Builders of routers, printers and packaging machines need a motor that moves an axis to a commanded position, and holds it there, without a position sensor. They ask for a stepper motor with a NEMA 23 face. It is driven by the two-phase current-regulating drives they already use, at 24 to 48 V and 2.8 A a phase. It often holds at full current all day, in a dry but dusty workshop at up to 40 °C.

The machine fixes these interfaces:
- a 38.1 mm bore for a centring pilot 1.6 mm high
- four M5 screws on a 47.14 mm square, with heads 8.5 mm across
- a 6.35 mm shaft with a flat 5.8 mm across and 15 mm long, ending 20 to 23 mm from the mounting face

The maker is a small-motor factory. Its winding machines need an opening at least 2 mm wide. It has no labour for splicing wires or adjusting single motors by hand.

| Target | Limit |
|---|---|
| Volume | 200,000 a year |
| Works cost | at most €10 |
| Full step | 1.8° |
| Holding torque, both phases on | at least 1.0 N m |
| Winding loss at standstill, both phases on, copper at 20 °C | at most 6 W |
| Speed on 48 V | 1,000 rpm |
| Shaft load | 75 N radial, 20 mm from the face; 15 N axial, either way |
| Face | at most 57 mm square; the lead exit may stand 3 mm proud |
| Length behind the face | at most 62 mm |
| Mass | at most 0.8 kg |
| Leads | four AWG22, at least 250 mm outside; a 20 N pull must not strain their joints |
| Case temperature | at most 80 °C, bolted to a metal plate |
| Dust | IP40 |

# The design

## What 1.8° and 1 N m ask for

Two phases, each with current in either direction, give four states per rotor tooth. A step of 1.8° therefore needs 360 / (4 × 1.8) = 50 teeth. Torque at this size needs a very small air gap, so most of the design is about keeping the rotor centred.

The 75 N side load acts 25.5 mm ahead of the front bearing's centre, and the bearings stand 43.5 mm apart. The front one carries 75 × (43.5 + 25.5) / 43.5 = 119 N and the rear one 44 N.

## Choosing the layout

| Question | Taken | Rejected, and why |
|---|---|---|
| Rotor | Two toothed steel cores with an axially magnetised ring between them | A plain toothed rotor is pulled the same way by either current direction, so two phases can't give four states. A rotor with 100 magnet poles would have poles only 1.1 mm wide, too fine to magnetise well. |
| Frame | Laminations exposed, clamped between two caps | A 2 mm tube round them would take 2 mm of the 3 mm yoke. |
| Centring | Cap spigots in the stator bore | Tie screws of 3 mm in 3.4 mm holes can shift by 0.2 mm, and the gap is 0.075 mm. |
| Slot insulation | 0.25 mm epoxy coat | Moulded liners of 0.5 mm would narrow the 2.3 mm lane between coils by 2 × 0.25 × cos 22.5° = 0.46 mm, to below the 2 mm limit. |
| Magnet | Neodymium | Ferrite at about 0.4 T over 687 mm² gives at most 0.27 mWb. I estimate a need of 0.63 mWb. |
| Coil joints | Printed board on terminal pins | Splicing eight coils by hand breaks the labour limit and the cost aim. |

## Teeth, poles and yoke

Eight poles stand 45° apart, which is 45 / 7.2 = 6.25 rotor tooth pitches. Neighbouring poles are thus a quarter pitch out of step and belong to alternate phases. Every second coil of a phase is connected in reverse, because those poles are half a pitch apart. The two rotor cores are also set half a pitch apart, 3.6°, since one is north and the other south.

Each pole carries six teeth, 0.85 mm wide. At the rotor's 7.2° pitch they would leave a slot mouth of 1.9 mm. At 7° the mouth is 2.2 mm, and the winding needle passes. The epoxy coat would narrow it to 2.2 − 2 × 0.25 = 1.7 mm, so a ribbed plug in the bore keeps the mouths bare while the stack is coated. The pole neck is 5 mm wide. Its flux splits both ways, so the yoke needs 2.5 mm and has 3.0 mm.

The stack is 34.5 mm long, or 69 sheets of 0.5 mm. Each rotor core has 27 sheets. Laminations are needed because 1,000 rpm means 50 × 1,000 / 60 = 833 Hz in the steel.

## Copper against heat

Each pole has 25 turns of 0.8 mm wire. Five layers of five, at 0.86 mm over the enamel, take 4.3 mm square in a window of 4.8 × 4.4 mm.

- Current density: 2.8 / 0.503 = 5.6 A/mm².
- Resistance: 100 turns × 0.096 m × 0.0172 / 0.503 = 0.33 Ω a phase.
- Loss: 2 × 2.8² × 0.33 = 5.2 W.

Wire of 0.7 mm would lose about 6.6 W, over the limit. The 70 ampere-turns a pole should hold about 1.1 N m with both phases on; this is an estimate to be tested.

## Keeping a 0.075 mm gap

The bore is 35 mm and the rotor 34.85 mm. Three steps make that possible without fitting by hand:

1. The bore is honed after winding and varnishing.
2. The rotor is pressed together and its teeth are filled with epoxy. Then 0.2 mm is ground off the diameter between the shaft's centres.
3. Each cap's spigot and bearing pocket are turned in one chucking.

The 34.97 mm spigot allows an offset of 0.015 mm. The side load bends the shaft by M L² / (9√3 E I) = 1,912 × 43.5² / (15.6 × 193,000 × 201) = 0.006 mm. That leaves 0.054 mm for the bearings' fits and clearance, the turning and grinding tolerances, and the magnetic pull on an off-centre rotor. Their sum has still to be worked out.

## Shaft, bearings and preload

The shaft is non-magnetic stainless steel; ordinary steel would short the magnet from core to core. Bending stress is worst at the step to the journal, 19.2 mm from the load: 75 × 19.2 / 25.1 = 57 MPa nominal. The R0.5 fillet raises it about 1.7 times, to 97 MPa; 303 endures about 240 MPa.

The journals must be thicker than 6.35 mm so that the front bearing can pass the output end. That leads to the 8 mm 608, a cheap catalogue size. Nylon spacers keep the bearings' steel 3.5 mm from the magnetised cores.

A wave washer behind the rear bearing pushes the rotor forward with a nominal 32 N, so a 15 N push on the shaft can't unseat it while the stack-up error stays below 0.6 mm. The front bearing rests on its pocket floor and takes outward pulls.

## Caps, screws and leads

The mounting screws own the corners, so the four M3 tie screws stand beside them on a 32 × 50 mm rectangle. Their heads lie 0.4 mm below the mounting face. At 0.6 N m each pulls about 0.6 / (0.2 × 0.003) = 1,000 N, with 7.9 mm of screw in the rear cap. Scallops in the stack and caps clear the M5 heads by 0.1 mm as drawn; screw play and casting tolerance can use that up, so the scallops need a little more depth or a tight profile tolerance.

The board sits on the rear insulator's wall and is soldered to 16 pins. Twine ties each pair of leads to a neck of the board, so a pull bypasses the solder pads. A rubber grommet closes the exit.

## Materials and processes at 200,000 a year

| Piece | Material | Process | What it asks of the shape |
|---|---|---|---|
| Stator stack, rotor cores | Electrical steel M400-50A | Stamped, interlocked | One section throughout; teeth 1.7 sheets wide |
| Caps | Aluminium A380 | Die-cast, turned, drilled; rear tapped | Draft, cored hub, 0.4 mm of stock |
| Insulators, spacers | PA6-GF30 | Injection moulded | 0.5° draft |
| Coils | Enamelled copper | Needle-wound in place | Open lanes, rounded saddles |
| Junction board | FR4 | Etched, drilled, routed | Eyes for the twine |
| Grommet | NBR | Transfer moulded | A collar that strips from the tool |
| Shaft | Stainless 303 | Turned, knurled, milled, ground | Centre holes |
| Magnet | NdFeB | Pressed, sintered, ground, plated | Plain ring, loose on the shaft |
| Rotor filling | Epoxy | Poured in a sleeve | Ground flush with the teeth |

Bought: 608 bearings, M3 × 50 screws with locking patch, wave washer, terminal pins, twine and lead wire.

## Building it from the stator outward

1. Put both insulators on the coated stack, press in the pins and wind the coils. Solder the wraps, varnish, and hone the bore.
2. Fit the board, grommet, leads and lacings.
3. Slide on the rear cap, whose T-slot takes the grommet. Drop the wave washer in through the bore.
4. Press one core on the shaft, add the magnet and press on the second core in a toothed nest. Fill and grind the rotor, then add spacers and bearings.
5. Insert the rotor, fit the front cap and tighten the screws crosswise.
6. Magnetise last, so that no live magnet is handled or draws in chips.

## Against the brief

| Target | Verdict |
|---|---|
| 200,000 a year | To be tested on the line: the parts are tooled and no coils are spliced by hand, but four leads are still soldered and laced on each motor |
| Cost €10 | Not costed; parts and lead work must be priced before release. Served by die-cast caps, catalogue bearings, a 2.5 mm thin magnet and the board |
| Step 1.8° | Met: 50 teeth × 4 states |
| Holding torque 1.0 N m | To be tested; estimate 1.1 N m |
| Loss 6 W | Met: 5.2 W |
| 1,000 rpm | To be tested |
| Shaft load | Radial strength met: 97 MPa at the fillet against about 240 MPa, and 119 N on a 608 rated at about 1,370 N static; the air gap left under this load has still to be worked out. Axial met at the nominal preload, 32 N against 15 N; length tolerances that keep it above 15 N are to be set |
| Machine interfaces | Nominal sizes agree: pilot 38.1 × 1.6 mm, holes on 47.14 mm, shaft 6.35 mm with a 5.8 × 15 mm flat, ending at 22.6 mm. Fit not shown: the pilot needs a minus tolerance to enter a 38.1 mm bore, and the scallops need a surer clearance round the M5 heads |
| Face 57 mm | Met: 56.4 mm; grommet 1.3 mm proud |
| Length 62 mm | Met: 56 mm |
| Mass 0.8 kg | Met: 0.72 kg |
| Leads | Length met: 300 mm; the 20 N pull is to be tested |
| Case 80 °C | To be tested |
| IP40 | To be tested; there is no shaft seal, only bearing shields |
| Winding opening 2 mm | Met: 2.2 mm at the mouth, which is plugged while the stack is coated; 2.3 mm between coils |

These trade-offs leave work to do before release:
- Preload changes by 27 N per millimetre of stack-up, so 0.6 mm of error would bring it down to about 16 N, hardly above the 15 N axial load. The stack, rotor and caps need length tolerances that keep the error smaller.
- Without current only a weak magnetic detent holds the shaft, so a vertical axis can drop on someone's hands when the power fails. The data sheet must therefore require a spring-applied brake on any machine axis that can fall; the builders have yet to agree to this.
- Drawing the rotor out can weaken the magnet and lets dirt into the gap, so the motor is replaced, not repaired. The data sheet must say so, and forbid loosening the tie screws.

design.py (build123d, millimetres) builds the pieces and their assembly, and ends with product, the parts list, where each made piece names the folder of its shop programs. Its other words: bodies: what moves as one, the first standing still; joins: how the copies of a body hold; joints: a tree, each at 0 in the pose drawn; after: joints that move first; flexible: thin and springy; order: each copy with the way it comes from, and how far; show: about six seconds of the product at work; stands: false if it is held, hung or bolted down; mounted: what a wall, door or bench holds; along: threaded on before the wire is fixed; in_place: wound, tied or threaded where it sits; yearly: how many are made in a year; spec: the ratings, loads, sizes and flows of such a product; harnesses: wires and cables with their ends, holds and runs, cut to length.

FILE: design.py
"""NEMA 23 two-phase hybrid stepper motor, 1.8 degrees a step, 2.8 A a phase."""
from math import cos, radians, sin, tan

from build123d import *


# NEMA 23 mounting face
FRAME, FLANGE_T, FLANGE_R = 56.4, 4.8, 3
MOUNT_PITCH, MOUNT_D = 47.14, 5.1
PILOT_D, PILOT_H = 38.1, 1.6
OUTPUT_D, OUTPUT_L = 6.35, 21  # the length counts from the pilot
FLAT_ACROSS, FLAT_L, STEP_IN, STEP_R = 5.8, 15, 0.8, 0.5  # set-screw flat; the journal begins just inside the pilot

# Body, from the mounting face rearward
FRONT_L, STACK_L, REAR_L = 10, 34.5, 11.5
LOBE_SPAN, LOBE_R, SCALLOP_R = 38, 3, 5
TIE_X, TIE_Y, TIE_HOLE = 32, 50, 3.4
SCREW_D, SCREW_L, HEAD_D, HEAD_H = 3, 50, 5.5, 2  # tightened to 0.6 N m
RECESS_D, RECESS_H, SHAFT_HOLE = 6.6, 2.4, 10

# Die castings; depths count from the face that meets the stack
STOCK, DRAFT_OUT, DRAFT_IN, CAST_R, EDGE = 0.4, 1.5, 3, 0.8, 0.3
ROOM_FLAT, ROOM_R, FRONT_ROOM, REAR_ROOM = 26.4, 1.5, 6.5, 10  # room for the coil ends
SPIGOT_H, SPIGOT_WALL, SPIGOT_PLAY = 1.3, 1.5, 0.03  # centres each cap in the stator's bore
HUB_TOP, HUB_WALL, LEDGE_D, RELIEF = 1, 1.8, 17, 0.4  # bearing hub

# Stator lamination; a _FLAT is the distance from the axis to an octagon's side
POLES, POLE_W, POLE_TEETH, POLE_PITCH = 8, 5, 6, 7
BORE, SLOT_FLAT, SHOE_ROOT, SLOT_R, MOUTH = 35, 25.2, 19.8, 0.8, 2.2
SHEET, TOOTH_W, GROOVE_H, GROOVE_FLOOR = 0.5, 0.85, 0.9, 0.9
HALF_POLE = 180 / POLES

# Rotor
TEETH, AIR_GAP, CORE_L = 50, 0.075, 13.5
TRUING = 0.2  # stock on the diameter, ground off the pressed and filled rotor between the shaft's centres
MAGNET_D, MAGNET_BORE, MAGNET_T = 31, 9.3, 2.5
SEAT_D, SEAT_PRESS, SEAT_LEAD = 9, 0.05, 1
SPACER_D, SPACER_BORE, SPACER_L = 11.5, 8.2, 3.5
BEARING_BORE, BEARING_D, BEARING_W = 8, 22, 7  # 608
INNER_RING_D, SHIELD_BORE, SHIELD_T, SHIELD_GAP, JOURNAL_PRESS = 12.5, 11.8, 0.4, 0.1, 0.004
WAVE_D, WAVE_BORE, WAVE_T, WAVES, WAVE_GAP, WAVE_SET, WAVE_SPLIT = 21.6, 17, 0.25, 3, 1.5, 0.4, 1
SHAFT_L, CHAMFER = 76, 0.5
CENTRE_D, CENTRE_DRILL, CENTRE_DEPTH = 2.8, 1.5, 3

# Slot insulation and end insulators
SLOT_COAT, COAT_PLAY = 0.25, 0.05
DRAFT, PLATE_T, PLATE_BORE = 0.5, 0.8, 37.2
WALL_FLAT, WALL_H, LIP_T, LIP_H, NEEDLE_GAP = 25.8, 5.6, 1, 5.2, 2.6
POST_IN, POST_SIDE, POST_DOWN, POST_H = 22.7, 7.2, 3, 1.2

# Coils. Five layers of five turns, 0.86 over the enamel, fill 4.3 square even where they don't nest.
# 70 ampere-turns a pole hold about 1.1 N m with both phases on and 0.8 with one.
TURNS, WIRE_D, AMPS, PHASE_OHMS = 25, 0.8, 2.8, 0.33
COIL_IN, COIL_OUT, COIL_BUILD, EYE_R = 20, 24.8, 4.4, 0.75

# Terminal pins, junction board and leads
PIN_W, PIN_L, PIN_SEAT, PIN_HOLE, PIN_X, PIN_SIDE, PIN_DOWN = 0.7, 9, 0.9, 1.2, 23.6, 8.45, 1.8
WRAP_H, WRAP_PLAY, WRAP_RISE = 1.6, 0.02, 2.2  # two turns round each pin, the finish higher than the start
BOARD_FLAT, BOARD_T, PAD_RADIUS, PAD_PITCH = 25.5, 0.8, 21.3, 2.4
NECK_RADIUS, NECK_W, EYE_L, EYE_W = 20.85, 3, 3.2, 1.1  # a pair of leads is laced to each neck, through its eye
LACE_W, LACE_T, PAIR_H, LEAD_L = 2.5, 0.4, 2, 300
LEADS = {"J1": {"A+": "green", "B+": "red"}, "J2": {"A-": "black", "B-": "blue"}}

# Grommet
GROMMET_W, GROMMET_T = 12, 1.3
LEAD_HOLE, LEAD_Z = 3.2, 8  # the hole lies behind the middle, level with the board
NOTCH_W, NOTCH_H, COLLAR_W, COLLAR_IN, COLLAR_OUT = 7, 10.3, 11, 25.9, 27.2  # its collar sits in a T-slot

# Sizes that follow; a name in _AT is a distance behind the mounting face
AXIS_Z = FRAME / 2
PARTING = FRONT_L - FLANGE_T
SPIGOT_D = BORE - SPIGOT_PLAY
ROTOR_D = BORE - 2 * AIR_GAP
ROTOR_L = 2 * CORE_L + MAGNET_T
MIDDLE_AT = FRONT_L + STACK_L / 2
REAR_AT = FRONT_L + STACK_L
ROTOR_AT = MIDDLE_AT - ROTOR_L / 2
FRONT_BEARING_AT = ROTOR_AT - SPACER_L - BEARING_W
REAR_BEARING_AT = ROTOR_AT + ROTOR_L + SPACER_L
FRONT_POCKET = FRONT_L - FRONT_BEARING_AT
REAR_POCKET = REAR_BEARING_AT + BEARING_W + WAVE_GAP - REAR_AT
TIP_AT = -PILOT_H - OUTPUT_L
STEP_Z = OUTPUT_L + STEP_IN
SEAT_FROM = ROTOR_AT - TIP_AT
SEAT_TO = ROTOR_AT + ROTOR_L - TIP_AT
LINED = SLOT_COAT + COAT_PLAY
EYE = (POLE_W + 2 * LINED, STACK_L + 2 * PLATE_T)
PINS = [(PIN_X, -PIN_SIDE), (PIN_X, PIN_SIDE)]  # start and finish of a pole's coil
TIES = GridLocations(TIE_X, TIE_Y, 2, 2).locations
MOUNTS = GridLocations(MOUNT_PITCH, MOUNT_PITCH, 2, 2).locations
PIN_PLACES = [pole * Pos(*pin) for pole in PolarLocations(0, POLES) for pin in PINS]
NECK_ANGLES = {"J1": HALF_POLE, "J2": -HALF_POLE}  # each pair of lead pads lies twice as far round
CORE_PLACES = [Pos(0, 0, 0), Pos(0, 0, CORE_L + MAGNET_T) * Rot(0, 0, 180 / TEETH)]  # half a tooth apart
FRONT, REAR, SIDE = [1, 0, 0], [-1, 0, 0], [0, 1, 0]
SUB = Mode.SUBTRACT
LOW = (Align.CENTER, Align.CENTER, Align.MIN)


def slope(angle):
    return tan(radians(angle))


def drafted(sketch, base, end, angle):
    """A prism that has the sketch's size at the height base and narrows toward the height end."""
    plane = Plane((0, 0, base), z_dir=(0, 0, end - base))
    with BuildPart() as prism:
        extrude(Pos(0, 0, base) * sketch, abs(end - base), dir=plane.z_dir)
        draft(prism.faces().filter_by(Axis.Z, reverse=True), plane, angle)
    return prism.part


def scalloped():
    """The outline that the stack and both caps share."""
    with BuildSketch() as sketch:
        Rectangle(FRAME, LOBE_SPAN)
        Rectangle(LOBE_SPAN, FRAME)
        fillet(vertices().sort_by_distance((0, 0))[4:], LOBE_R)
        fillet(vertices().sort_by_distance((0, 0))[:4], SCALLOP_R)
    return sketch.sketch


def octagon(flat):
    with BuildSketch() as sketch:
        RegularPolygon(flat, POLES, major_radius=False, rotation=HALF_POLE)
    return sketch.sketch


def slot():
    """One winding slot along x, closed at its mouth."""
    side = [Vector(x, POLE_W / 2).rotate(Axis.Z, -HALF_POLE) for x in (SHOE_ROOT, SLOT_FLAT)]
    back = SLOT_FLAT / cos(radians(HALF_POLE))
    with BuildSketch() as sketch:
        Polygon((SHOE_ROOT, 0), *side, (back, 0), *[(p.X, -p.Y) for p in side[::-1]], align=None)
        fillet(vertices().sort_by_distance((SHOE_ROOT, 0))[1:], SLOT_R)
    return sketch.sketch


def groove(radius, pitch, inward):
    """The gap between two teeth on a circle, drawn at the origin with the circle's outside toward +x."""
    top, way = (radians(pitch) * radius - TOOTH_W) / 2, -1 if inward else 1
    half = [(-way * GROOVE_H, top), (0, top), (way * GROOVE_H, GROOVE_FLOOR / 2)]
    with BuildSketch() as sketch:
        with BuildLine():
            Polyline(*half, *[(x, -y) for x, y in half[::-1]], close=True)
        make_face()
    return sketch.sketch


def coil_room(depth):
    """The hollow of a cap: an octagon round the spigot ring, and a groove between ring and bearing hub."""
    outside = SPIGOT_D / 2 + STOCK
    inside = SPIGOT_D / 2 - SPIGOT_WALL
    hub = BEARING_D / 2 + HUB_WALL
    with BuildPart() as room:
        with BuildSketch(Plane.XY.offset(-STOCK)):
            add(octagon(ROOM_FLAT))
            fillet(vertices(), ROOM_R)
        extrude(amount=depth + STOCK, taper=DRAFT_IN)
        with Locations((0, 0, -SPIGOT_H)):
            Cone(outside, outside + (depth + SPIGOT_H) * slope(DRAFT_OUT), depth + SPIGOT_H, align=LOW, mode=SUB)
        fillet(room.edges().group_by(Axis.Z)[-1], CAST_R)
        with BuildSketch(Plane.XZ):
            Polygon((0, -SPIGOT_H), (inside, -SPIGOT_H), (inside - (depth + SPIGOT_H) * slope(DRAFT_IN), depth),
                    (hub + (depth - HUB_TOP) * slope(DRAFT_IN), depth), (hub, HUB_TOP), (0, HUB_TOP), align=None)
            fillet(vertices().group_by(Axis.Y)[-1], CAST_R)
        revolve(axis=Axis.Z)
    return room.part


def cored_pocket(depth):
    """The bearing pocket as cast, with a relief for the inner ring and the shaft's hole."""
    r, floor = BEARING_D / 2 - STOCK, depth - STOCK
    with BuildPart() as core:
        with BuildSketch(Plane.XZ):
            Polygon((0, HUB_TOP), (r + STOCK / 4, HUB_TOP), (r + STOCK / 4 - (floor - HUB_TOP) * slope(DRAFT_IN), floor),
                    (LEDGE_D / 2, floor), (LEDGE_D / 2, depth + RELIEF), (SHAFT_HOLE / 2, depth + RELIEF),
                    (SHAFT_HOLE / 2, REAR_L + 1), (0, REAR_L + 1), align=None)
        revolve(axis=Axis.Z)
    return core.part


def turned_inside(depth):
    """What one chucking takes off a cap: rim, spigot, and the pocket for a 608 bearing."""
    r, s = BEARING_D / 2, SPIGOT_D / 2
    with BuildPart() as cut:
        with BuildSketch(Plane.XZ):
            Polygon((s - EDGE, -SPIGOT_H), (FRAME, -SPIGOT_H), (FRAME, 0), (s + 1, 0), (s + 1, EDGE), (s, EDGE),
                    (s, EDGE - SPIGOT_H), align=None)
            Polygon((0, HUB_TOP), (r + EDGE, HUB_TOP), (r, HUB_TOP + EDGE), (r, depth), (0, depth), align=None)
        revolve(axis=Axis.Z)
    return cut.part


def spigot_ring():
    r = SPIGOT_D / 2 + STOCK
    with BuildPart() as spigot:
        with Locations((0, 0, -SPIGOT_H)):
            Cone(r, r + SPIGOT_H * slope(DRAFT_OUT), SPIGOT_H, align=LOW)
    return spigot.part


def lead_notch():
    """The T-slot in the rear cap's wall, open toward the stack."""
    inside, outside = ROOM_FLAT - 2, FRAME / 2 + 1
    half = [(inside, COLLAR_W / 2), (COLLAR_OUT, COLLAR_W / 2), (COLLAR_OUT, NOTCH_W / 2), (outside, NOTCH_W / 2)]
    with BuildSketch() as sketch:
        Polygon(*[(x, -y) for x, y in half], *half[::-1], align=None)
    return drafted(sketch.sketch, -STOCK, NOTCH_H, DRAFT_IN)


def screw_recess():
    """Takes a tie screw's head below the mounting face, and is open to the flange's edge."""
    with BuildSketch() as sketch:
        SlotCenterToCenter(RECESS_D, RECESS_D, rotation=90)
    with BuildPart() as recess:
        add(drafted(sketch.sketch, FRONT_L + STOCK, FRONT_L - RECESS_H, DRAFT_IN))
        fillet(recess.edges().group_by(Axis.Z)[0], CHAMFER)
    return recess.part


def front_casting():
    with BuildPart() as cap:
        with BuildSketch(Plane.XY.offset(PARTING)):
            RectangleRounded(FRAME, FRAME, FLANGE_R)
        extrude(amount=FLANGE_T + STOCK, taper=DRAFT_OUT)
        fillet(cap.edges().group_by(Axis.Z)[-1], CAST_R)
        add(drafted(scalloped(), PARTING, -STOCK, DRAFT_OUT))
        with Locations((0, 0, FRONT_L)):
            Cylinder(PILOT_D / 2 + STOCK, PILOT_H, align=LOW)
        add(spigot_ring())
        add([coil_room(FRONT_ROOM), cored_pocket(FRONT_POCKET)], mode=SUB)
        with GridLocations(TIE_X, TIE_Y + RECESS_D, 2, 2):
            add(screw_recess(), mode=SUB)
        # Cored leads for the mounting holes
        with Locations((0, 0, PARTING)), Locations(*MOUNTS):
            r = MOUNT_D / 2 - STOCK / 2
            Cone(r - (FLANGE_T + STOCK) * slope(DRAFT_IN), r, FLANGE_T + STOCK, align=LOW, mode=SUB)
    return cap.part


def make_front_cap():
    r, top = PILOT_D / 2, FRONT_L + PILOT_H
    with BuildPart() as cap:
        add(front_casting())
        add(turned_inside(FRONT_POCKET), mode=SUB)
        # NEMA 23 mounting face and pilot
        with BuildSketch(Plane.XZ):
            Polygon((r, FRONT_L), (FRAME, FRONT_L), (FRAME, top), (r - EDGE, top), (r, top - EDGE), align=None)
        revolve(axis=Axis.Z, mode=SUB)
        with Locations(*MOUNTS):
            Hole(MOUNT_D / 2)
        with Locations(*TIES):
            Hole(TIE_HOLE / 2)
    return cap.part


def rear_envelope():
    with BuildPart() as body:
        add(drafted(scalloped(), -STOCK, REAR_L, DRAFT_OUT))
        fillet(body.edges().group_by(Axis.Z)[-1], CAST_R)
    return body.part


def rear_casting():
    with BuildPart() as cap:
        add([rear_envelope(), spigot_ring()])
        add([coil_room(REAR_ROOM), cored_pocket(REAR_POCKET), lead_notch()], mode=SUB)
    return cap.part


def make_rear_cap():
    with BuildPart() as cap:
        add(rear_casting())
        add(turned_inside(REAR_POCKET), mode=SUB)
        with Locations(*TIES):
            Hole(SCREW_D / 2)  # M3 through
    return cap.part


def make_stator_stack(bore=BORE):
    # Drawn as one solid, without the lines between its sheets
    with BuildPart() as stack:
        with BuildSketch():
            add(scalloped())
            Circle(bore / 2, mode=SUB)
            with PolarLocations(0, POLES, HALF_POLE):
                add(slot(), mode=SUB)
                Rectangle(SHOE_ROOT, MOUTH, align=(Align.MIN, Align.CENTER), mode=SUB)
            span = (POLE_TEETH - 2) * POLE_PITCH
            with PolarLocations(0, POLES), PolarLocations(BORE / 2, POLE_TEETH - 1, -span / 2, span, endpoint=True):
                add(groove(BORE / 2, POLE_PITCH, inward=False), mode=SUB)
            # A second set of tie holes lets the sheets be turned as they are stacked
            with PolarLocations(0, 2, angular_range=180), Locations(*TIES):
                Circle(TIE_HOLE / 2, mode=SUB)
        extrude(amount=STACK_L)
    return stack.part


def pole_tip(inside):
    """Reaches from this x out to a pole's coil, and leaves the slots open for the winding needle."""
    half = [(x, x * slope(HALF_POLE) - NEEDLE_GAP / 2 / cos(radians(HALF_POLE))) for x in (inside, COIL_IN)]
    with BuildSketch() as sketch:
        Polygon(*[(x, -y) for x, y in half], *half[::-1], align=None)
        Circle(PLATE_BORE / 2, mode=SUB)
    return sketch.sketch


def pole_cover():
    """Covers one pole's end: a saddle with round edges for the wire, and a lip at the tip."""
    with BuildPart() as cover:
        with BuildSketch(Plane.YZ.offset(COIL_IN)):
            Rectangle(EYE[0], PLATE_T, align=(Align.CENTER, Align.MIN))
            fillet(vertices().group_by(Axis.Y)[-1], EYE_R)
        extrude(amount=COIL_OUT - COIL_IN)
        extrude(pole_tip(BORE / 2), PLATE_T)
        add(drafted(pole_tip(COIL_IN - LIP_T), PLATE_T, LIP_H, DRAFT))
    return cover.part


def post():
    """Fills a slot's outer corner between two coils."""
    side = [Vector(x, POST_SIDE).rotate(Axis.Z, -HALF_POLE) for x in (POST_IN, SLOT_FLAT - LINED)]
    with BuildSketch() as sketch:
        Polygon(*side, ((SLOT_FLAT - LINED) / cos(radians(HALF_POLE)), 0), *[(p.X, -p.Y) for p in side[::-1]], align=None)
        fillet(vertices().group_by(Axis.X)[0], CHAMFER)
    return sketch.sketch


def make_front_insulator():
    with BuildPart() as insulator:
        # Outer wall and pole-tip lips keep the coil ends in place
        add(drafted(octagon(WALL_FLAT), 0, WALL_H, DRAFT))
        add(drafted(octagon(COIL_OUT), POST_H, WALL_H, -DRAFT), mode=SUB)
        extrude(octagon(COIL_OUT), POST_H, mode=SUB)
        with PolarLocations(0, POLES):
            add(pole_cover())
        # The posts centre it in the lined slots
        with PolarLocations(0, POLES, HALF_POLE):
            add([extrude(post(), POST_H, mode=Mode.PRIVATE), drafted(post(), 0, -POST_DOWN, DRAFT)])
    return insulator.part


def make_rear_insulator():
    with BuildPart() as insulator:
        add(make_front_insulator())
        # Each post takes two square terminal pins in round holes; only their corners bite, so it doesn't split
        with Locations(*PIN_PLACES):
            Hole(PIN_SEAT / 2)
    return insulator.part


def make_terminal_pin():
    with BuildPart() as pin:
        Box(PIN_W, PIN_W, PIN_L, align=LOW)
        chamfer(pin.edges().filter_by(Axis.Z, reverse=True), PIN_W / 4)
    return pin.part


def make_coil():
    """One pole's winding round the x axis; each end is wrapped round its terminal pin."""
    with BuildPart() as coil:
        with BuildSketch(Plane.YZ.offset(COIL_IN)):
            RectangleRounded(*[size + 2 * COIL_BUILD for size in EYE], EYE_R + COIL_BUILD)
            RectangleRounded(*EYE, EYE_R, mode=SUB)
        extrude(amount=COIL_OUT - COIL_IN)
        fillet(coil.faces().filter_by(Axis.X).edges(), SLOT_R - LINED)
        for (x, y), seat in zip(PINS, (POST_H, POST_H + WRAP_RISE)):
            with Locations((x, y, (STACK_L + WRAP_H) / 2 + seat)):
                Cylinder(PIN_W / 2 + WIRE_D, WRAP_H)
                Cylinder(WIRE_D / 2, COIL_BUILD, rotation=(90 if y > 0 else -90, 0, 0), align=LOW)
                Box(PIN_W + WRAP_PLAY, PIN_W + WRAP_PLAY, WRAP_H, mode=SUB)
    return coil.part


def board_outline():
    with BuildSketch() as sketch:
        add(octagon(BOARD_FLAT))
        Circle(PLATE_BORE / 2, mode=SUB)
        for angle in NECK_ANGLES.values():
            with PolarLocations(NECK_RADIUS + (NECK_W + EYE_W) / 2, 1, angle):
                SlotOverall(EYE_L, EYE_W, rotation=90, mode=SUB)
            with PolarLocations(NECK_RADIUS - NECK_W / 2, 1, angle):
                RectangleRounded(2 * EYE_W, EYE_L, EYE_W / 2, align=(Align.MAX, Align.CENTER), mode=SUB)
    return sketch.sketch


def make_junction_board():
    with BuildPart() as board:
        extrude(board_outline(), BOARD_T)
        with Locations(*PIN_PLACES):
            Hole(PIN_HOLE / 2)
    return board.part


def make_lacing():
    """Drawn tight round a neck of the board and the two leads on it; without its knot."""
    with BuildPart() as lacing:
        with BuildSketch(Plane.XZ):
            Rectangle(NECK_W, BOARD_T + PAIR_H, align=(Align.CENTER, Align.MIN))
            fillet(vertices().group_by(Axis.Y)[-1], PAIR_H / 2)
            inside = face()
            offset(amount=LACE_T)
            add(inside, mode=SUB)
        extrude(amount=LACE_W / 2, both=True)
    return lacing.part


def make_grommet():
    """Drawn where it sits in the rear cap, with the origin on the cap's side face."""
    with BuildPart() as grommet:
        with Locations((-FRAME / 2, 0, 0)):
            add(lead_notch())
        Box(FRAME / 2 - COLLAR_IN, FRAME, REAR_L, align=(Align.MAX, Align.CENTER, Align.MIN), mode=Mode.INTERSECT)
        with BuildSketch(Plane.YZ):
            RectangleRounded(GROMMET_W, REAR_L, CHAMFER, align=(Align.CENTER, Align.MIN))
        extrude(amount=GROMMET_T)
        with Locations(Plane.YZ), Locations((0, LEAD_Z)):
            Hole(LEAD_HOLE / 2)
    return grommet.part


def make_shaft():
    output, journal, seat = OUTPUT_D / 2, (BEARING_BORE + JOURNAL_PRESS) / 2, (SEAT_D + SEAT_PRESS) / 2
    with BuildPart() as shaft:
        with BuildSketch(Plane.XZ):
            Polygon((0, 0), (output - CHAMFER, 0), (output, CHAMFER), (output, STEP_Z),  # NEMA 23 shaft
                    (journal - EDGE, STEP_Z), (journal, STEP_Z + EDGE), (journal, SEAT_FROM),  # 608 journal, k5
                    (seat, SEAT_FROM + SEAT_LEAD), (seat, SEAT_TO - SEAT_LEAD),  # knurled core seat
                    (journal, SEAT_TO), (journal, SHAFT_L - EDGE), (journal - EDGE, SHAFT_L), (0, SHAFT_L), align=None)
            fillet(vertices().sort_by_distance((output, STEP_Z))[0], STEP_R)
        revolve(axis=Axis.Z)
        with Locations((FLAT_ACROSS - output, 0, 0)):
            Box(OUTPUT_D, OUTPUT_D, FLAT_L, align=(Align.MIN, Align.CENTER, Align.MIN), mode=SUB)
        # Centre holes for grinding
        with Locations(Rot(180, 0, 0), Pos(0, 0, SHAFT_L)):
            CounterSinkHole(CENTRE_DRILL / 2, CENTRE_D / 2, CENTRE_DEPTH, 60)
    return shaft.part


def make_rotor_core(diameter=ROTOR_D):
    with BuildPart() as core:
        with BuildSketch():
            Circle(diameter / 2)
            with PolarLocations(ROTOR_D / 2, TEETH):
                add(groove(ROTOR_D / 2, 360 / TEETH, inward=True), mode=SUB)
            Circle(SEAT_D / 2, mode=SUB)
        extrude(amount=CORE_L)
    return core.part


def ring(outside, bore, length):
    with BuildPart() as part:
        with BuildSketch():
            Circle(outside / 2)
            Circle(bore / 2, mode=SUB)
        extrude(amount=length)
    return part.part


def make_magnet():
    """Magnetised along its axis, so that one core is north and the other south."""
    return ring(MAGNET_D, MAGNET_BORE, MAGNET_T)


def make_rotor_filling(diameter=ROTOR_D):
    # Epoxy between the teeth and round the magnet, ground flush with the teeth
    core = make_rotor_core(ROTOR_D + TRUING)
    with BuildPart() as filling:
        add(ring(diameter, MAGNET_D, ROTOR_L))
        with Locations(*CORE_PLACES):
            add(core, mode=SUB)
    return filling.part


def make_spacer():
    with BuildPart() as spacer:
        lean = SPACER_L * slope(DRAFT)
        Cone(SPACER_D / 2, SPACER_D / 2 - lean, SPACER_L, align=LOW)
        Cone(SPACER_BORE / 2, SPACER_BORE / 2 + lean, SPACER_L, align=LOW, mode=SUB)
    return spacer.part


def make_bearing_inner():
    """Stepped at both ends for the shields."""
    with BuildPart() as inner:
        add(ring(SHIELD_BORE - 2 * SHIELD_GAP, BEARING_BORE, BEARING_W))
        with Locations((0, 0, SHIELD_T + SHIELD_GAP)):
            add(ring(INNER_RING_D, BEARING_BORE, BEARING_W - 2 * (SHIELD_T + SHIELD_GAP)))
    return inner.part


def make_bearing_outer():
    """With its two shields."""
    with BuildPart() as outer:
        add(ring(BEARING_D, SHIELD_BORE, BEARING_W))
        with Locations((0, 0, SHIELD_T)):
            Cylinder(INNER_RING_D / 2 + EDGE, BEARING_W - 2 * SHIELD_T, align=LOW, mode=SUB)
        chamfer(outer.edges().filter_by(GeomType.CIRCLE).group_by(SortBy.RADIUS)[-1], EDGE)
    return outer.part


def make_wave_washer():
    """Split, for a long travel; its crests are drawn a little into the ring and the floor that they press on."""
    rise = (WAVE_GAP + WAVE_SET - WAVE_T) / 2
    with BuildPart() as washer:
        rims = [Edge.make_spline([Vector(d / 2, 0, rise * cos(radians(WAVES * a)) - WAVE_T / 2).rotate(Axis.Z, a)
                                  for a in range(0, 360, 15)], periodic=True) for d in (WAVE_BORE, WAVE_D)]
        extrude(Face.make_surface_from_curves(*rims), WAVE_T, dir=(0, 0, 1))
        with PolarLocations(WAVE_D / 2, 1, 90 / WAVES):
            Box(WAVE_D / 2, WAVE_SPLIT, 2 * WAVE_GAP, mode=SUB)
    return washer.part


def make_tie_screw():
    """JIS B 1111 pan head with a cross recess."""
    with BuildPart() as screw:
        Cylinder(HEAD_D / 2, HEAD_H, align=LOW)
        fillet(screw.edges().sort_by(Axis.Z)[-1], 1.1)
        Cylinder(SCREW_D / 2, SCREW_L, align=(Align.CENTER, Align.CENTER, Align.MAX))
        chamfer(screw.edges().sort_by(Axis.Z)[0], EDGE)
        for plane in (Plane.XZ, Plane.YZ):
            with BuildSketch(plane):
                Polygon((-0.5, 0.4), (0.5, 0.4), (1.5, HEAD_H), (-1.5, HEAD_H), align=None)
            extrude(amount=0.35, both=True, mode=SUB)
    return screw.part


def spot(back, side=0, up=0):
    """A point behind the mounting face, beside the axis toward the leads, and above it."""
    return [-back, side, AXIS_Z + up]


def rearward(back):
    return Plane(spot(back), x_dir=SIDE, z_dir=REAR).location


def forward(back):
    return Plane(spot(back), x_dir=SIDE, z_dir=FRONT).location


def laced(copy, angle):
    """Where a lacing holds its pair of leads."""
    c, s = cos(radians(angle)), sin(radians(angle))
    return {"by": copy, "after": copy, "along": [0, s, c],
            "at": spot(REAR_AT + WALL_H + BOARD_T + PAIR_H / 2, NECK_RADIUS * c, -NECK_RADIUS * s)}


if __name__ == "__main__":
    coil, core, spacer, screw = make_coil(), make_rotor_core(), make_spacer(), make_tie_screw()
    lacing, pin, inner, outer = make_lacing(), make_terminal_pin(), make_bearing_inner(), make_bearing_outer()
    bearings = [rearward(FRONT_BEARING_AT), rearward(REAR_BEARING_AT)]
    assembly = Compound(children=[
        rearward(FRONT_L) * make_stator_stack(),  # Stator stack-1
        forward(FRONT_L) * make_front_cap(),  # Front cap-1
        rearward(REAR_AT) * make_rear_cap(),  # Rear cap-1
        forward(FRONT_L) * make_front_insulator(),  # Front insulator-1
        rearward(REAR_AT) * make_rear_insulator(),  # Rear insulator-1
        *[rearward(REAR_AT - PIN_DOWN) * place * pin for place in PIN_PLACES],  # Terminal pin
        *[rearward(MIDDLE_AT) * pole * coil for pole in PolarLocations(0, POLES)],  # Coil
        rearward(REAR_AT + WALL_H) * make_junction_board(),  # Junction board-1
        *[rearward(REAR_AT + WALL_H) * Rot(0, 0, a) * Pos(NECK_RADIUS, 0) * lacing for a in NECK_ANGLES.values()],  # Lacing
        rearward(REAR_AT) * Pos(FRAME / 2, 0, 0) * make_grommet(),  # Grommet-1
        rearward(TIP_AT) * make_shaft(),  # Shaft-1
        *[rearward(ROTOR_AT) * place * core for place in CORE_PLACES],  # Rotor core
        rearward(ROTOR_AT + CORE_L) * make_magnet(),  # Magnet-1
        rearward(ROTOR_AT) * make_rotor_filling(),  # Rotor filling-1
        forward(ROTOR_AT) * spacer,  # Spacer-1
        rearward(ROTOR_AT + ROTOR_L) * spacer,  # Spacer-2
        *[place * inner for place in bearings],  # Bearing inner ring
        *[place * outer for place in bearings],  # Bearing outer ring
        rearward(REAR_AT + REAR_POCKET - WAVE_GAP / 2) * make_wave_washer(),  # Wave washer-1
        *[forward(RECESS_H) * place * screw for place in TIES],  # Tie screw
    ])

COILS = [f"Coil-{n + 1}" for n in range(POLES)]
LACINGS = {"J1": "Lacing-1", "J2": "Lacing-2"}
LOOP = [(50, 42, -1), (46, 51, -2), (39, 61, -3), (28, 72, -6), (24, 79, -11), (28, 86, -16), (42, 89, -17),
        *[(62 + 20 * sin(radians(a)), 69 + 20 * cos(radians(a)), -18 - a / 70) for a in range(0, 540, 20)]]
TERMINALS = [f"Terminal pin-{n + 1}" for n in range(2 * POLES)]
WIRES = [(net, f"{ref}.{n}", colour) for ref, pair in LEADS.items() for n, (net, colour) in enumerate(pair.items(), 1)]
product = {
    "name": "NEMA 23 hybrid stepper motor",
    "yearly": 200000,
    "pieces": {
        "Stator stack": {"folder": "stator_stack", "material": "electrical steel M400-50A", "finish": "#2b2b2b paint"},
        "Front cap": {"folder": "front_cap", "material": "aluminium A380", "finish": "aluminium"},
        "Rear cap": {"folder": "rear_cap", "material": "aluminium A380", "finish": "aluminium"},
        "Front insulator": {"folder": "front_insulator", "material": "PA6-GF30", "finish": "white plastic"},
        "Rear insulator": {"folder": "rear_insulator", "material": "PA6-GF30", "finish": "white plastic"},
        "Lacing": {"bought": "polyester lacing twine, wound three times and knotted", "material": "twine",
                   "finish": "white fabric", "grams": 0.02, "flexible": True},
        "Terminal pin": {"bought": f"terminal pin {PIN_W} square x {PIN_L}, tinned copper-clad steel",
                         "material": "steel", "finish": "tin", "grams": 0.04},
        "Coil": {"folder": "coil", "material": "copper winding", "finish": "copper"},
        "Junction board": {"folder": "junction_board", "material": "FR4", "finish": "green plastic"},
        "Grommet": {"folder": "grommet", "material": "rubber NBR", "finish": "black rubber"},
        "Shaft": {"folder": "shaft", "material": "stainless steel 303", "finish": "stainless steel"},
        "Rotor core": {"folder": "rotor_core", "material": "electrical steel M400-50A", "finish": "steel"},
        "Rotor filling": {"folder": "rotor_filling", "material": "cast epoxy", "finish": "#2f9c84 plastic"},
        "Magnet": {"folder": "magnet", "material": "magnet NdFeB", "finish": "nickel"},
        "Spacer": {"folder": "spacer", "material": "PA6-GF30", "finish": "black plastic"},
        "Bearing inner ring": {"bought": "BEARING 608"},
        "Bearing outer ring": {"bought": "BEARING 608"},
        "Wave washer": {"bought": "split wave washer for a 608 bearing, 21.6 x 17 x 0.25, free height 2.7, 32 N at 1.5",
                        "material": "spring steel", "finish": "blackened steel", "grams": 0.3, "flexible": True},
        "Tie screw": {"bought": f"cross-recess pan head screw JIS B 1111 M{SCREW_D} x {SCREW_L} with locking patch",
                      "material": "steel", "finish": "zinc steel", "grams": 3,
                      "threads": [{"male": True, "d": SCREW_D, "pitch": 0.5, "from": [0, 0, 0], "to": [0, 0, -SCREW_L]}]},
    },
    "bodies": {
        "stator": ["Stator stack-1"],
        "rotor": ["Shaft-1", "Rotor core-1", "Rotor core-2", "Magnet-1", "Rotor filling-1", "Spacer-1", "Spacer-2",
                  "Bearing inner ring-1", "Bearing inner ring-2"],
    },
    "joins": [
        ["Rotor core-1", "Shaft-1", "press"], ["Rotor core-2", "Shaft-1", "press"],
        ["Magnet-1", "Rotor core-1", "glue"], ["Magnet-1", "Rotor core-2", "glue"],
        *[["Rotor filling-1", piece, "glue"] for piece in ("Rotor core-1", "Rotor core-2", "Magnet-1")],
        ["Bearing inner ring-1", "Shaft-1", "press"], ["Bearing inner ring-2", "Shaft-1", "press"],
        # The coils are wound tight on the insulators and varnished
        *[[coil, end, "glue"] for coil in COILS for end in ("Front insulator-1", "Rear insulator-1")],
        *[[end, "Stator stack-1", "glue"] for end in ("Front insulator-1", "Rear insulator-1")],
        *[[lacing, "Junction board-1", "tie"] for lacing in LACINGS.values()],
        *[[terminal, "Rear insulator-1", "press"] for terminal in TERMINALS],
        *[[terminal, piece, "solder"] for n, terminal in enumerate(TERMINALS) for piece in (COILS[n // 2], "Junction board-1")],
    ],
    # The coils' field turns and holds the rotor, without end either way
    "joints": [{"name": "shaft", "type": "hinge", "on": "stator", "moves": "rotor", "at": spot(0), "axis": FRONT}],
    "harnesses": [{
        "name": "Leads", "after": "Grommet-1",
        "ends": {"J1": {"board": "Junction board-1", "ref": "J1", "out": [-0.25, 0.8, 1]},
                 "J2": {"board": "Junction board-1", "ref": "J2", "out": [-0.25, 0.8, -1]},
                 "driver": {"by": "open", "at": spot(55, 49, -26), "out": REAR}},
        "holds": {**{f"tie {ref}": laced(LACINGS[ref], angle) for ref, angle in NECK_ANGLES.items()},
                  "grommet": {"by": "Grommet-1", "at": spot(REAR_AT + LEAD_Z, FRAME / 2), "along": SIDE}},
        "runs": [*[[ref, 7.5, f"tie {ref}", 13, "grommet"] for ref in LEADS],
                 {"via": ["grommet", LEAD_L, *[spot(*point) for point in LOOP], "driver"], "dressed": True}],
        "wires": [[net, pad, f"driver.{n}", f"AWG22 {colour}", AMPS] for n, (net, pad, colour) in enumerate(WIRES, 1)],
    }],
    "order": [
        {"put": ["Stator stack-1"]},
        {"put": ["Front insulator-1"], "from": FRONT, "travel": 10},
        {"put": ["Rear insulator-1"], "from": REAR, "travel": 10},
        {"put": TERMINALS, "from": REAR, "travel": 10},
        {"put": COILS, "in_place": "wound"},  # then the wraps are soldered, the coils varnished and the bore honed
        {"put": ["Junction board-1"], "from": REAR, "travel": 10},
        {"put": ["Grommet-1"], "from": SIDE, "travel": 15},
        {"put": list(LACINGS.values()), "in_place": "tied"},
        {"put": ["Rear cap-1"], "from": REAR, "travel": 20},
        {"put": ["Wave washer-1"], "from": FRONT, "travel": 60},
        {"group": "rotor", "steps": [
            {"put": ["Shaft-1"]},
            # Each core is pressed to a depth stop from a toothed nest; the two nests stand half a tooth apart
            {"put": ["Rotor core-1"], "from": FRONT, "travel": 55},
            {"put": ["Magnet-1"], "from": REAR, "travel": 35},
            {"put": ["Rotor core-2"], "from": REAR, "travel": 35},
            {"put": ["Rotor filling-1"], "in_place": "poured"},  # then teeth and epoxy are ground together, between centres
            {"put": ["Spacer-1"], "from": FRONT, "travel": 40},
            {"put": ["Spacer-2"], "from": REAR, "travel": 20},
            {"put": ["Bearing inner ring-1", "Bearing outer ring-1"], "from": FRONT, "travel": 40},
            {"put": ["Bearing inner ring-2", "Bearing outer ring-2"], "from": REAR, "travel": 15}]},
        {"put": ["@rotor"], "from": FRONT, "travel": 60},
        {"put": ["Front cap-1"], "from": FRONT, "travel": 40},
        {"put": [f"Tie screw-{n + 1}" for n in range(4)], "from": FRONT, "travel": 60},
    ],
    "show": [*[{"move": {"shaft": 45 * n}, "seconds": 0.5} for n in range(1, 5)],
             {"move": {"shaft": 900}, "seconds": 2.5, "steady": True}, {"move": {"shaft": 0}, "seconds": 1.5}],
    "stands": False,
    "mounted": ["Front cap-1"],
    "spec": {
        "mates": [["Front cap-1", "NEMA 23 motor"]],
        "loads": [{"joint": "shaft", "newton_metres": 1.1},  # holding torque
                  {"on": "Shaft-1", "newtons": 75, "way": [0, 0, -1], "at": spot(-20)},
                  {"on": "Shaft-1", "newtons": 15, "way": REAR}],
        "volts": 24, "watts": round(2 * AMPS ** 2 * PHASE_OHMS, 1),  # the driver's supply, and the loss with both phases on
        "ip": 40, "grams": 720,
        "size": [REAR_AT + REAR_L - TIP_AT, FRAME + GROMMET_T, FRAME],
    },
}
